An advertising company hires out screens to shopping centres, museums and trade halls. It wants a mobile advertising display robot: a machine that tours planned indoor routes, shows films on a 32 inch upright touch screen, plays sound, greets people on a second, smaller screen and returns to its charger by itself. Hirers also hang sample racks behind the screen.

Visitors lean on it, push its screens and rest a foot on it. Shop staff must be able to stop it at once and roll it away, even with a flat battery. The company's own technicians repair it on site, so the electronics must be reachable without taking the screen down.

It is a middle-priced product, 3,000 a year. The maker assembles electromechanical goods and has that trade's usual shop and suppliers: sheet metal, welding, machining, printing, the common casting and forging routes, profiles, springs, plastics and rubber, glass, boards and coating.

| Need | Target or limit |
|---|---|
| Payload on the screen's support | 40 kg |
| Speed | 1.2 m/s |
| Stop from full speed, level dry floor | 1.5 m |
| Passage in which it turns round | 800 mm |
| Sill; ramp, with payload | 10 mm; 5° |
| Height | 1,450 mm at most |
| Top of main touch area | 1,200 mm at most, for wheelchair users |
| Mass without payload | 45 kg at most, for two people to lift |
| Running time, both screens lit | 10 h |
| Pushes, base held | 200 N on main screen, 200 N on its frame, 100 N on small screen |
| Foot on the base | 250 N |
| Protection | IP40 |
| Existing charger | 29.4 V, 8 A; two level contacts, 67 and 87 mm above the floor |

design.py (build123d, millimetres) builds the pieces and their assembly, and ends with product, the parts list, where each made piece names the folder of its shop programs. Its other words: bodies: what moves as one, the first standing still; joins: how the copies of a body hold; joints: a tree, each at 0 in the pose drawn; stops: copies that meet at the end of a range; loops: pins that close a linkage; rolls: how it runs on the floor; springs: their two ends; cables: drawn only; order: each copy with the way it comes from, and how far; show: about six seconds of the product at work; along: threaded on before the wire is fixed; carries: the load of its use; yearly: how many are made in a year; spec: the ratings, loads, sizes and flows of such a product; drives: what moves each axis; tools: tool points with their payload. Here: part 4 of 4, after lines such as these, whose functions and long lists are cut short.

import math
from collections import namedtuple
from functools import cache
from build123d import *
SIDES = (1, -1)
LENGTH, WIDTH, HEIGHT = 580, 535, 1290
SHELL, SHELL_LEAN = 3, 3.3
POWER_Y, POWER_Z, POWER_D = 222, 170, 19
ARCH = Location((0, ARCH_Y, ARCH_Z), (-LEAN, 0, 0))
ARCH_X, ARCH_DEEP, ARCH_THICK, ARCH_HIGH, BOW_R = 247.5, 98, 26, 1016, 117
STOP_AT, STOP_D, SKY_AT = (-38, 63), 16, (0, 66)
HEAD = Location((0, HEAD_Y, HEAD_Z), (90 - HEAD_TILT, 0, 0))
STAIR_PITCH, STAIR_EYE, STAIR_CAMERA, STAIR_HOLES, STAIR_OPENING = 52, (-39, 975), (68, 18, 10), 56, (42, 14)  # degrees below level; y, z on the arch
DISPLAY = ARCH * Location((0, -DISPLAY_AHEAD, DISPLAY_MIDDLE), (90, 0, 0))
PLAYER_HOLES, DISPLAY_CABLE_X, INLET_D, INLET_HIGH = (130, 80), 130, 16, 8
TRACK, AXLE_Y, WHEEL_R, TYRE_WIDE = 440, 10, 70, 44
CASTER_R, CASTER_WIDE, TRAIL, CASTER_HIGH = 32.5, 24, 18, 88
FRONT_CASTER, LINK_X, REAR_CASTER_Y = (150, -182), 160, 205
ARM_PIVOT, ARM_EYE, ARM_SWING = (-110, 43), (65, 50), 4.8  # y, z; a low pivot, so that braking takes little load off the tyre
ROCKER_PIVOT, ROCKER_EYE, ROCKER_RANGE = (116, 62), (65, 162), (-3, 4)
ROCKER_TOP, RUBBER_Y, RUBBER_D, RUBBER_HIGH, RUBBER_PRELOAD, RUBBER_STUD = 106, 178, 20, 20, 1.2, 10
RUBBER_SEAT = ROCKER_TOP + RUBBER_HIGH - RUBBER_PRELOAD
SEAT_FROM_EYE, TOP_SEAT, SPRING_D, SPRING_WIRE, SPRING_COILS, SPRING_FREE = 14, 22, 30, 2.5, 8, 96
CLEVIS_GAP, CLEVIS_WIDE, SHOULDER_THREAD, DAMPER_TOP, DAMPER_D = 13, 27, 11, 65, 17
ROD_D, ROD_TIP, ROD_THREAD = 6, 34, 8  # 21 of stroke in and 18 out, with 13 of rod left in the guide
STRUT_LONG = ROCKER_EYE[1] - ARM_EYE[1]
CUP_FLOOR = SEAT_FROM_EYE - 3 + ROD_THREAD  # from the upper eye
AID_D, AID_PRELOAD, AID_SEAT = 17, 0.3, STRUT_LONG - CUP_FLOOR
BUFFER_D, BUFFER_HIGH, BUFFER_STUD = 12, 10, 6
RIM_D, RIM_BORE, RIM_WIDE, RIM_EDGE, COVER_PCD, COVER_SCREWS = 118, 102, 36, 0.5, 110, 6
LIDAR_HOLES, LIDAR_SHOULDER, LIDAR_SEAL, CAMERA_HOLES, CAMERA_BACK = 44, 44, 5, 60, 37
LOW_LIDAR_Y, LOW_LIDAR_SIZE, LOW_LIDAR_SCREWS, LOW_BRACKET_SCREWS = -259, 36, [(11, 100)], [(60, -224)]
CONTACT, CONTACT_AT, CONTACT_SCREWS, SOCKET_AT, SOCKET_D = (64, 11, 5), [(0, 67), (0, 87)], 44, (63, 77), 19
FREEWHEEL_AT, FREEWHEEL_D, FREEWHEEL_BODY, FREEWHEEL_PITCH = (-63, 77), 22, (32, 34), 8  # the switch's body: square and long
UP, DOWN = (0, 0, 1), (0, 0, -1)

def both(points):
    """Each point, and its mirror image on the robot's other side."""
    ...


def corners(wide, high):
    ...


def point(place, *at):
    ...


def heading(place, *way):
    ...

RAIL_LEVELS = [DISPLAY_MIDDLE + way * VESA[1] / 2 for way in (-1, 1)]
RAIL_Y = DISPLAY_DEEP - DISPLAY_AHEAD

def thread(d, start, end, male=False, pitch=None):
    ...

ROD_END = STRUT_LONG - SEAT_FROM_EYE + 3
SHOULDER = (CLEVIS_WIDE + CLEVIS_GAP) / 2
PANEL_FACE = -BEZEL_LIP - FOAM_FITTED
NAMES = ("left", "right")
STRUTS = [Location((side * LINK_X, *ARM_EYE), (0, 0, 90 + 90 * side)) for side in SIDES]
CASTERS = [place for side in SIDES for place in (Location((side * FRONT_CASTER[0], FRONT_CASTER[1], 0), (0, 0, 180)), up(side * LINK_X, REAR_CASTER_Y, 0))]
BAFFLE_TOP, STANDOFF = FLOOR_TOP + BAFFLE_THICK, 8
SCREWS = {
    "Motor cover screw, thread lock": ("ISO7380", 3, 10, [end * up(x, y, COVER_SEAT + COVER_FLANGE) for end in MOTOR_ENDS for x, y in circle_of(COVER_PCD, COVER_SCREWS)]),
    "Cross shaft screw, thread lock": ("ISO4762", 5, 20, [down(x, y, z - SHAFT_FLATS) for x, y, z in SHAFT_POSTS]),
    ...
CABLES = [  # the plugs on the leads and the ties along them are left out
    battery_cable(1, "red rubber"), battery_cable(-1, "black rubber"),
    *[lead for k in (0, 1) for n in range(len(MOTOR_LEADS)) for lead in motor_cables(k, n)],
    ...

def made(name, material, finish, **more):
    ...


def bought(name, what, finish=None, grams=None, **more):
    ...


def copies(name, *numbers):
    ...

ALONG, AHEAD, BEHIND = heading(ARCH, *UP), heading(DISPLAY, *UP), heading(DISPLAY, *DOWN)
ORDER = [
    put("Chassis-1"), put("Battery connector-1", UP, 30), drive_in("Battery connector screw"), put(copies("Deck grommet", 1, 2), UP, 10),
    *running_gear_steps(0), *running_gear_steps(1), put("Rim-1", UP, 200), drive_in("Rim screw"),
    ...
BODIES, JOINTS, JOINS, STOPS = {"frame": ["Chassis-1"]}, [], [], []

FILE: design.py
for k, (name, side) in enumerate(zip(NAMES, SIDES)):
    n, x, across_x = k + 1, side * LINK_X, [1, 0, 0]
    link = lambda m: [*copies("Pivot bush", 2 * m - 1, 2 * m), f"Eye bush-{m}"]
    ends = (2 * n - 1, 2 * n)
    BODIES |= {
        f"{name} arm": [f"Swing arm-{n}", *link(2 * n - 1), f"Axle clamp-{n}", *copies("Axle clamp screw, thread lock", *ends), f"Axle-{n}", f"Slot sleeve-{n}", f"Axle sleeve-{n}",
                        f"Stator hub-{n}", f"Stator-{n}", f"Encoder reader-{n}", *copies("Bearing inner ring", *ends)],
        f"{name} wheel": [f"Motor rim-{n}", f"Magnet ring-{n}", f"Tyre-{n}", *copies("Motor cover", *ends), *copies("Bearing outer ring", *ends), f"Encoder ring-{n}", f"Shaft seal-{n}", f"Hub cap-{n}",
                          *copies("Motor cover screw, thread lock", *range(2 * k * COVER_SCREWS + 1, 2 * n * COVER_SCREWS + 1))],
        f"{name} rocker": [f"Caster rocker-{n}", *link(2 * n), f"Droop buffer-{2 * n}", f"Caster stem-{2 * n}"],
        f"{name} damper": [f"Damper body-{n}", f"Shoulder screw-{2 * n - 1}", f"Strut spring-{n}"],
        f"{name} damper rod": [f"Damper rod-{n}", f"Damper clevis-{n}", f"Spring aid-{n}", f"Shoulder screw-{2 * n}"]}
    JOINTS += [  # arm and rocker share the strut, whose stroke takes both at their stops together; each one's range is given with the other at rest
        {"name": f"{name} suspension", "type": "hinge", "on": "frame", "moves": f"{name} arm", "at": [x, *ARM_PIVOT], "axis": across_x, "range": [-ARM_SWING, ARM_SWING], "after": {f"{name} rocker": 0}, "holds_by": "load"},
        {"name": f"{name} wheel", "type": "hinge", "on": f"{name} arm", "moves": f"{name} wheel", "at": [side * TRACK / 2, AXLE_Y, WHEEL_R], "axis": across_x},
        {"name": f"{name} rocker", "type": "hinge", "on": "frame", "moves": f"{name} rocker", "at": [x, *ROCKER_PIVOT], "axis": across_x, "range": list(ROCKER_RANGE), "after": {f"{name} suspension": 0}, "holds_by": "load"},
        {"name": f"{name} strut eye", "type": "hinge", "on": f"{name} arm", "moves": f"{name} damper", "at": [x, *ARM_EYE], "axis": across_x},
        {"name": f"{name} strut", "type": "slide", "on": f"{name} damper", "moves": f"{name} damper rod", "at": [x, *ARM_EYE], "axis": list(UP)}]
    for m, end, carrier in ((2 * n - 1, "front", "frame"), (2 * n, "rear", f"{name} rocker")):
        fork, wheel = f"{name} {end} fork", f"{name} {end} caster"
        BODIES |= {fork: [f"Caster fork-{m}"], wheel: [f"Caster wheel-{m}"]}
        JOINTS += [{"name": f"{name} {end} swivel", "type": "hinge", "on": carrier, "moves": fork, "at": point(CASTERS[m - 1], 0, 0, 77), "axis": list(UP)},
                   {"name": wheel, "type": "hinge", "on": fork, "moves": wheel, "at": point(CASTERS[m - 1], 0, TRAIL, CASTER_R), "axis": across_x}]
    STOPS += [{"joint": f"{name} suspension", "at": ARM_SWING, "between": [f"Swing arm-{n}", f"Bump buffer-{2 * n - 1}"]},
              {"joint": f"{name} suspension", "at": -ARM_SWING, "between": [f"Swing arm-{n}", f"Droop buffer-{2 * n - 1}"]},
              {"joint": f"{name} rocker", "at": ROCKER_RANGE[1], "between": [f"Caster rocker-{n}", f"Bump buffer-{2 * n}"]},
              {"joint": f"{name} rocker", "at": ROCKER_RANGE[0], "between": [f"Droop buffer-{2 * n}", "Chassis-1"]}]
    JOINS += [*[[bush, carrier, "press"] for m, carrier in zip(ends, (f"Swing arm-{n}", f"Caster rocker-{n}")) for bush in link(m)],
              [f"Stator hub-{n}", f"Axle-{n}", "press"], [f"Stator-{n}", f"Stator hub-{n}", "press"], [f"Encoder reader-{n}", f"Stator hub-{n}", "glue"],
              [f"Magnet ring-{n}", f"Motor rim-{n}", "glue"], [f"Tyre-{n}", f"Motor rim-{n}", "glue"], [f"Encoder ring-{n}", f"Motor cover-{2 * n - 1}", "glue"],
              [f"Shaft seal-{n}", f"Motor cover-{2 * n - 1}", "press"], [f"Hub cap-{n}", f"Motor cover-{2 * n}", "press"], [f"Spring aid-{n}", f"Damper rod-{n}", "press"],
              *[[f"{sleeve} sleeve-{n}", f"Axle-{n}", "press"] for sleeve in ("Slot", "Axle")], *[[f"Bearing outer ring-{m}", f"Motor cover-{m}", "press"] for m in ends]]
JOINS += [["Depth window-1", "Deck-1", "glue"], ["Sky window-1", "Neck hood-1", "glue"], ["Head screen-1", "Head shell-1", "glue"], ["Battery pad-1", "Battery-1", "glue"],  # adhesive tape
          ["Head plate-1", "Head shell-1", "glue"], ["Panel foam-1", "Display panel-1", "glue"], ["Lidar seal-1", "Upper lidar-1", "glue"], *[[name, "Deck-1", "press"] for name in copies("Deck grommet", 1, 2)],
          *[[name, "Display back-1", "press"] for name in copies("Clinch nut", 1, 2, 3, 4) + copies("Standoff", 1, 2, 3, 4)]]

WHITE, GREY, DARK, CAST_METAL = "#f3f3f5 plastic", "#bfc0ca plastic", "#3c3d42 plastic", "aluminium"
DAMPER, CASTER = "miniature oil damper with a clevis and spring seat at its foot and an M6 rod, cylinder 17 x 51, 39 stroke", "swivel caster 65 x 24, polyurethane wheel, ball bearings, M12 stem with thread lock, 50 kg"
MOTOR = "frameless brushless outrunner motor 95 x 22, 27 slots, 30 magnets, 24 V 150 W, 5 N m"
STOP, POWER, SOCKET = "emergency stop button 16 mm, latching, 2 NC, 30 V 3 A", "momentary push button 19 mm, 30 V 2 A", "charge socket GX20, 2 poles and a pilot pin, 30 V 10 A"
GROMMETS = {"Deck grommet": "mounting grommet for an 8 mm hole", "Motor grommet": "slit cable grommet with strain relief, 4 leads, for a 24 mm hole", "Foot grommet": "slit grommet for a 16 mm hole in a 6 mm wall",
            "Bow grommet": "slit grommet for a 16 mm hole", "Head grommet": "grommet for a 14 mm hole in a 4 mm wall", "Upright grommet": "slit grommet for an 18 mm hole",
            "Axle sleeve": "cable sleeve with collar for a 10 mm bore", "Slot sleeve": "oval cable sleeve with collar for an 11 x 9 slot"}

product = {
    "name": "Mobile advertising display robot",
    "yearly": 3000,
    "pieces": {
        **made("Chassis", "aluminium A380", CAST_METAL), **made("Bottom panel", "aluminium A380", CAST_METAL), **made("Battery pad", "foam", "black foam"),
        **made("Link guard", "structural steel S355", "zinc steel"), **made("Swing arm", "aluminium 6061-T6", CAST_METAL), **made("Caster rocker", "aluminium 6061-T6", "black anodised aluminium"),
        **made("Cross shaft", "stainless steel 303", "stainless steel"), **made("Strut spring", "spring steel", "steel"), **made("Caster post", "aluminium 6061-T6", CAST_METAL),
        **made("Axle clamp", "structural steel S355", "zinc steel"), **made("Axle", "steel C45", "blackened steel"), **made("Stator hub", "aluminium 6061-T6", CAST_METAL),
        **made("Motor rim", "mild steel S235", "blackened steel"), **made("Motor cover", "aluminium A380", "dark grey paint"), **made("Tyre", "rubber NR", "black rubber"),
        **made("Hub cap", "TPE", DARK), **made("Speaker baffle", "mild steel S235", "zinc steel"), **made("Speaker box", "ABS", "black plastic"),
        **made("Lidar bracket", "steel DC01", "zinc steel"), **made("Sensor platform", "steel DC01", "zinc steel"), **made("Main board", "FR4", "green plastic"),
        **made("Dock panel", "PC-ABS V0", DARK), **made("Dock contact", "brass C260", "nickel"), **made("Rim", "PC-ABS", GREY), **made("Nose", "PC-ABS V0", "#cfd0d8 plastic"),
        **made("Skirt", "PC-ABS V0", WHITE), **made("Deck", "PC-ABS V0", DARK), **made("Collar", "PC-ABS V0", "#2c2d33 plastic"), **made("Rear panel", "PC-ABS V0", DARK),
        **made("Left corner cover", "PC-ABS V0", DARK), **made("Right corner cover", "PC-ABS V0", DARK),
        **made("Depth window", "acrylic", "black plastic"), **made("Sky window", "acrylic", "clear"),
        **made("Left foot", "aluminium A380", CAST_METAL), **made("Right foot", "aluminium A380", CAST_METAL),
        **made("Arch", "aluminium 6063-T6", "#f3f3f5 paint"), **made("Head bracket", "mild steel S235", "zinc steel"), **made("Head shell", "PC-ABS", "#2a2b30 plastic"),
        **made("Head plate", "aluminium 5052-H32", CAST_METAL),
        **made("Neck hood", "PC-ABS", WHITE), **made("Neck chin", "PC-ABS", WHITE), **made("Display rail", "structural steel S355", "dark grey paint"),
        **made("Bezel side", "aluminium 6063-T6", "#343337 paint"), **made("Bezel end", "aluminium 6063-T6", "#343337 paint"),
        **made("Corner key", "mild steel S235", "zinc steel"), **made("Display back", "aluminium 5052-H32", "#343337 paint"),
        **bought("Battery", "lithium-ion battery pack 7S 25.2 V 40 Ah with protection board, 30 A fuse, thermistor and blind-mate socket", "#2a7fd4 plastic", 5300),
        **bought("Battery connector", "blind-mate battery connector with flange, floating contacts, 2 poles, 30 V 40 A", "black plastic", 25),
        **bought("Pivot bush", "flanged polymer plain bearing 12 x 14 x 12", "dark grey plastic", 1, material="acetal (POM)"),
        **bought("Eye bush", "polymer plain bearing 8 x 10 x 12", "dark grey plastic", 0.5, material="acetal (POM)"), **bought("E-clip", "DIN6799 9"),
        **bought("Damper body", DAMPER, "black paint", 55, threads=[thread(6, (CLEVIS_GAP / 2, 0, 0), (CLEVIS_GAP / 2 + SHOULDER_THREAD, 0, 0))]),
        **bought("Damper rod", DAMPER, "steel", 15, threads=[thread(ROD_D, (0, 0, ROD_END), (0, 0, ROD_END - ROD_THREAD), True)]),
        **bought("Damper clevis", "clevis with spring seat for an M6 rod, thread lock", "black paint", 25,
                 threads=[thread(6, (CLEVIS_GAP / 2, 0, 0), (CLEVIS_GAP / 2 + SHOULDER_THREAD, 0, 0)), thread(ROD_D, (0, 0, CUP_FLOOR), (0, 0, CUP_FLOOR - ROD_THREAD))]),
        **bought("Spring aid", "spring aid of cellular polyurethane 17 x 28 for a 6 mm rod, 12 N/mm, 20 of travel", "#d9b45a plastic", 3, material="foam"),
        **bought("Rocker spring", "rubber spring 20 x 20 with M6 stud, 40 Shore A, 30 N/mm", "black rubber", 14, material="rubber", threads=[thread(6, (0, 0, 0), (0, 0, -RUBBER_STUD), True)]),
        **bought("Shoulder screw", "shoulder screw ISO 7379 8 x 20, M6, thread lock", "blackened steel", 15, threads=[thread(6, (0, 0, -SHOULDER), (0, 0, -SHOULDER - SHOULDER_THREAD), True)]),
        **{name: bought(name, "rubber buffer 12 x 10 with M4 stud", "black rubber", 2, material="rubber", threads=[thread(4, (0, 0, 0), (0, 0, -BUFFER_STUD), True)])[name] for name in ("Bump buffer", "Droop buffer")},
        **bought("Caster stem", CASTER, "zinc steel", 70, threads=[thread(12, (0, 0, CASTER_HIGH), (0, 0, CASTER_HIGH + 18), True)]),
        **bought("Caster fork", CASTER, "blackened steel", 110), **bought("Caster wheel", CASTER, "black rubber", 85),
        **bought("Stator", MOTOR, "copper", 720), **bought("Magnet ring", MOTOR, "nickel", 155),
        **bought("Encoder reader", "magnetic encoder read head, 1024 lines, with Hall tracks, 5 V, open collector", "green plastic", 4), **bought("Encoder ring", "magnetic encoder ring 36 x 42", "dark grey plastic", 4),
        **bought("Bearing inner ring", "BEARING 6003"), **bought("Bearing outer ring", "BEARING 6003"), **bought("Shaft seal", "shaft seal 17 x 30 x 5", "black rubber", 5, material="rubber NBR"),
        **bought("Speaker", "loudspeaker 55 mm, 8 ohm 10 W", "black paint", 110),
        **bought("Lower lidar", "2D lidar scanner, 5 V 2 W", "#17181c plastic", 60, threads=[thread(3, (x, LOW_LIDAR_SIZE / 2, z), (x, LOW_LIDAR_SIZE / 2 - 7, z)) for x, z in both(LOW_LIDAR_SCREWS)]),
        **bought("Upper lidar", "2D lidar scanner 360 degrees, 5 V 3 W", "#24262e plastic", 220, threads=[thread(3, (x, y, 0), (x, y, 7)) for x, y in corners(LIDAR_HOLES, LIDAR_HOLES)]),
        **bought("Lidar seal", "self-adhesive foam ring 49 x 60 x 5", "black foam", 1, material="foam"),
        **bought("Stair camera", "time-of-flight depth camera 68 x 18 x 10, 224 x 172 pixels, 62 x 45 degrees, 0.1 to 4 m, 30 frames a second, USB 5 V 1 W", "black plastic", 15,
                 threads=[thread(3, (x, 0, 0), (x, 0, -7)) for x, in both([(STAIR_HOLES / 2,)])]),
        **bought("Depth camera", "depth camera 90 x 25 x 25, USB 5 V 2 W", "dark grey paint", 75, threads=[thread(3, (x, 0, -CAMERA_BACK), (x, 0, 7 - CAMERA_BACK)) for x, in both([(CAMERA_HOLES / 2,)])]),
        **bought("Navigation computer", "fanless computer with WLAN, 4G, CAN and audio amplifier, 12 V 12 W", "dark grey paint", 450),
        **bought("Charge socket", SOCKET, "nickel", 14, threads=[thread(SOCKET_D, (0, 0, 0), (0, 0, -14), True, 1)]),
        **bought("Socket nut", "panel nut M19 x 1", "nickel", 4, threads=[thread(SOCKET_D, (0, 0, 0), (0, 0, 3), pitch=1)]),
        **bought("Freewheel switch", "rotary cam switch, on-off, 4 poles, 30 V 20 A, 22 mm fixing, flat knob", "black plastic", 70, threads=[thread(FREEWHEEL_D, (0, 0, 3), (0, 0, -SHELL), True, 1)]),
        **bought("Freewheel switch nut", "panel nut M22 x 1", "nickel", 4, threads=[thread(FREEWHEEL_D, (0, 0, 0), (0, 0, 3), pitch=1)]),
        **bought("Ring terminal", "angled ring terminal M3 for 1.5 mm2, tinned", "nickel", 1, material="copper"),
        **bought("Power button", POWER, "dark grey paint", 18, threads=[thread(POWER_D, (0, 0, 0), (0, 0, -22), True, 1)]),
        **bought("Power button nut", "panel nut M19 x 1", "nickel", 4, threads=[thread(POWER_D, (0, 0, 0), (0, 0, 3), pitch=1)]),
        **bought("Emergency stop button", STOP, "#d8333c plastic", 20, threads=[thread(STOP_D, (0, 0, 0), (0, 0, -12), True, 1)]),
        **bought("Stop button nut", "panel nut M16 x 1", "nickel", 3, threads=[thread(STOP_D, (0, 0, 0), (0, 0, 3), pitch=1)]),
        **bought("Sky camera", "wide-angle camera module, USB 5 V 1 W", "black plastic", 12), **bought("Head screen", "10.1 inch touch screen with cover glass and driver, USB-C 5 V 4 W", "#0e0f0c plastic", 380),
        **bought("Display panel", "32 inch LCD module 411 x 721 with LED backlight and bonded touch glass cut to size, 24 V 30 W", "#4fe3f7 plastic", 4700), **bought("Display player", "signage player board with panel driver, 24 V 5 W, input 18 to 32 V", "green plastic", 130),
        **bought("Panel foam", "self-adhesive foam tape 12 x 1.5", "black foam", 6, material="foam"),
        **{name: bought(name, what, "nickel", 15, threads=[thread(INLET_D, (0, 0, 0), (0, 0, -12), True, 1)])[name]
           for name, what in (("Display power inlet", "panel plug M12, A-coded, M16 fixing, 60 V 4 A"), ("Display network socket", "panel socket M12, D-coded, M16 fixing, Ethernet"))},
        **bought("Inlet nut", "panel nut M16 x 1", "nickel", 3, threads=[thread(INLET_D, (0, 0, 0), (0, 0, 3), pitch=1)]),
        **{name: bought(name, what, "black rubber", 1, material="rubber EPDM")[name] for name, what in GROMMETS.items()},
        **bought("Clinch nut", "CLINCH M6"), **bought("Standoff", f"STANDOFF M3x{STANDOFF}"),
        **{job: {"bought": f"{kind} {'' if kind == 'TAPPING' else 'M'}{size}x{length}"} for job, (kind, size, length, _) in SCREWS.items()},
    },
    "bodies": BODIES,
    "joins": JOINS,
    "joints": JOINTS,
    "stops": STOPS,
    "loops": [{"between": [f"{name} damper rod", f"{name} rocker"], "at": [side * LINK_X, *ROCKER_EYE], "axis": [1, 0, 0]} for name, side in zip(NAMES, SIDES)],
    "springs": [{"copy": f"Strut spring-{k + 1}", "from": [f"{name} damper", point(STRUTS[k], 0, 0, SEAT_FROM_EYE)], "to": [f"{name} damper rod", point(STRUTS[k], 0, 0, STRUT_LONG - TOP_SEAT)]}
                for k, name in enumerate(NAMES)]
    + [{"copy": f"Rocker spring-{k + 1}", "from": ["frame", [SIDES[k] * LINK_X, RUBBER_Y, RUBBER_SEAT]], "to": [f"{name} rocker", [SIDES[k] * LINK_X, RUBBER_Y, ROCKER_TOP]]} for k, name in enumerate(NAMES)]
    + [{"copy": f"Spring aid-{k + 1}", "from": [f"{name} damper rod", point(STRUTS[k], 0, 0, AID_SEAT)], "to": [f"{name} damper", point(STRUTS[k], 0, 0, DAMPER_TOP)]} for k, name in enumerate(NAMES)],
    "drives": [{"joint": f"{name} wheel", "by": [f"Stator-{k + 1}", f"Magnet ring-{k + 1}"], "rated": 5, "peak": 15, "speed": 985} for k, name in enumerate(NAMES)],
    "rolls": {"along": [0, -1, 0], "wheels": [*[[f"{name} wheel", f"Tyre-{k + 1}"] for k, name in enumerate(NAMES)],
                                              *[[f"{name} {end} caster", f"Caster wheel-{2 * k + m}"] for k, name in enumerate(NAMES) for m, end in ((1, "front"), (2, "rear"))]]},
    "tools": [{"on": "Display rail-1", "at": point(ARCH, 0, RAIL_Y, RAIL_LEVELS[0]), "payload_kg": 40}],
    "carries": [{"on": ["Display rail-1"], "newtons": 400}],
    "cables": CABLES,
    "order": ORDER,
    "show": [{"move": {f"{name} front swivel": 180 for name in NAMES}, "seconds": 0.6}, {"move": {"roll": 600}, "seconds": 2},
             *[{"move": {f"{name} {link}": share * swing for name in NAMES for link, swing in (("suspension", ARM_SWING), ("rocker", ROCKER_RANGE[1]))}, "seconds": 0.4} for share in (0.75, 0)],
             {"move": {f"{name} {end} swivel": angle for name in NAMES for end, angle in (("front", 0), ("rear", 180))}, "seconds": 0.8}, {"move": {"roll": 0}, "seconds": 2}],
    "spec": {"size": [WIDTH, LENGTH, HEIGHT], "grams": 40000, "volts": 25.2, "run_hours": 10,
             "watts": 62,  # standing with both screens lit; driving takes some 10 more
             "ip": 40,
             "loads": [{"on": "Caster wheel-1", "newtons": 700, "way": list(UP)}, {"on": "Tyre-1", "newtons": 660, "way": list(UP)},  # a sill, met with the payload
                       {"on": "Head screen-1", "newtons": 100, "way": heading(HEAD, *DOWN), "at": point(HEAD, 0, 60, 0)},
                       {"on": "Display panel-1", "newtons": 200, "way": BEHIND, "at": point(DISPLAY, 0, 0, PANEL_FACE)},
                       {"on": "Deck-1", "newtons": 250, "way": list(DOWN), "at": [0, 110, 189]},  # a foot that rests on it
                       {"on": "Arch-1", "newtons": 200, "way": [0, -1, 0], "at": point(ARCH, 120, ARCH_DEEP / 2, ARCH_HIGH - 8)}]},
}
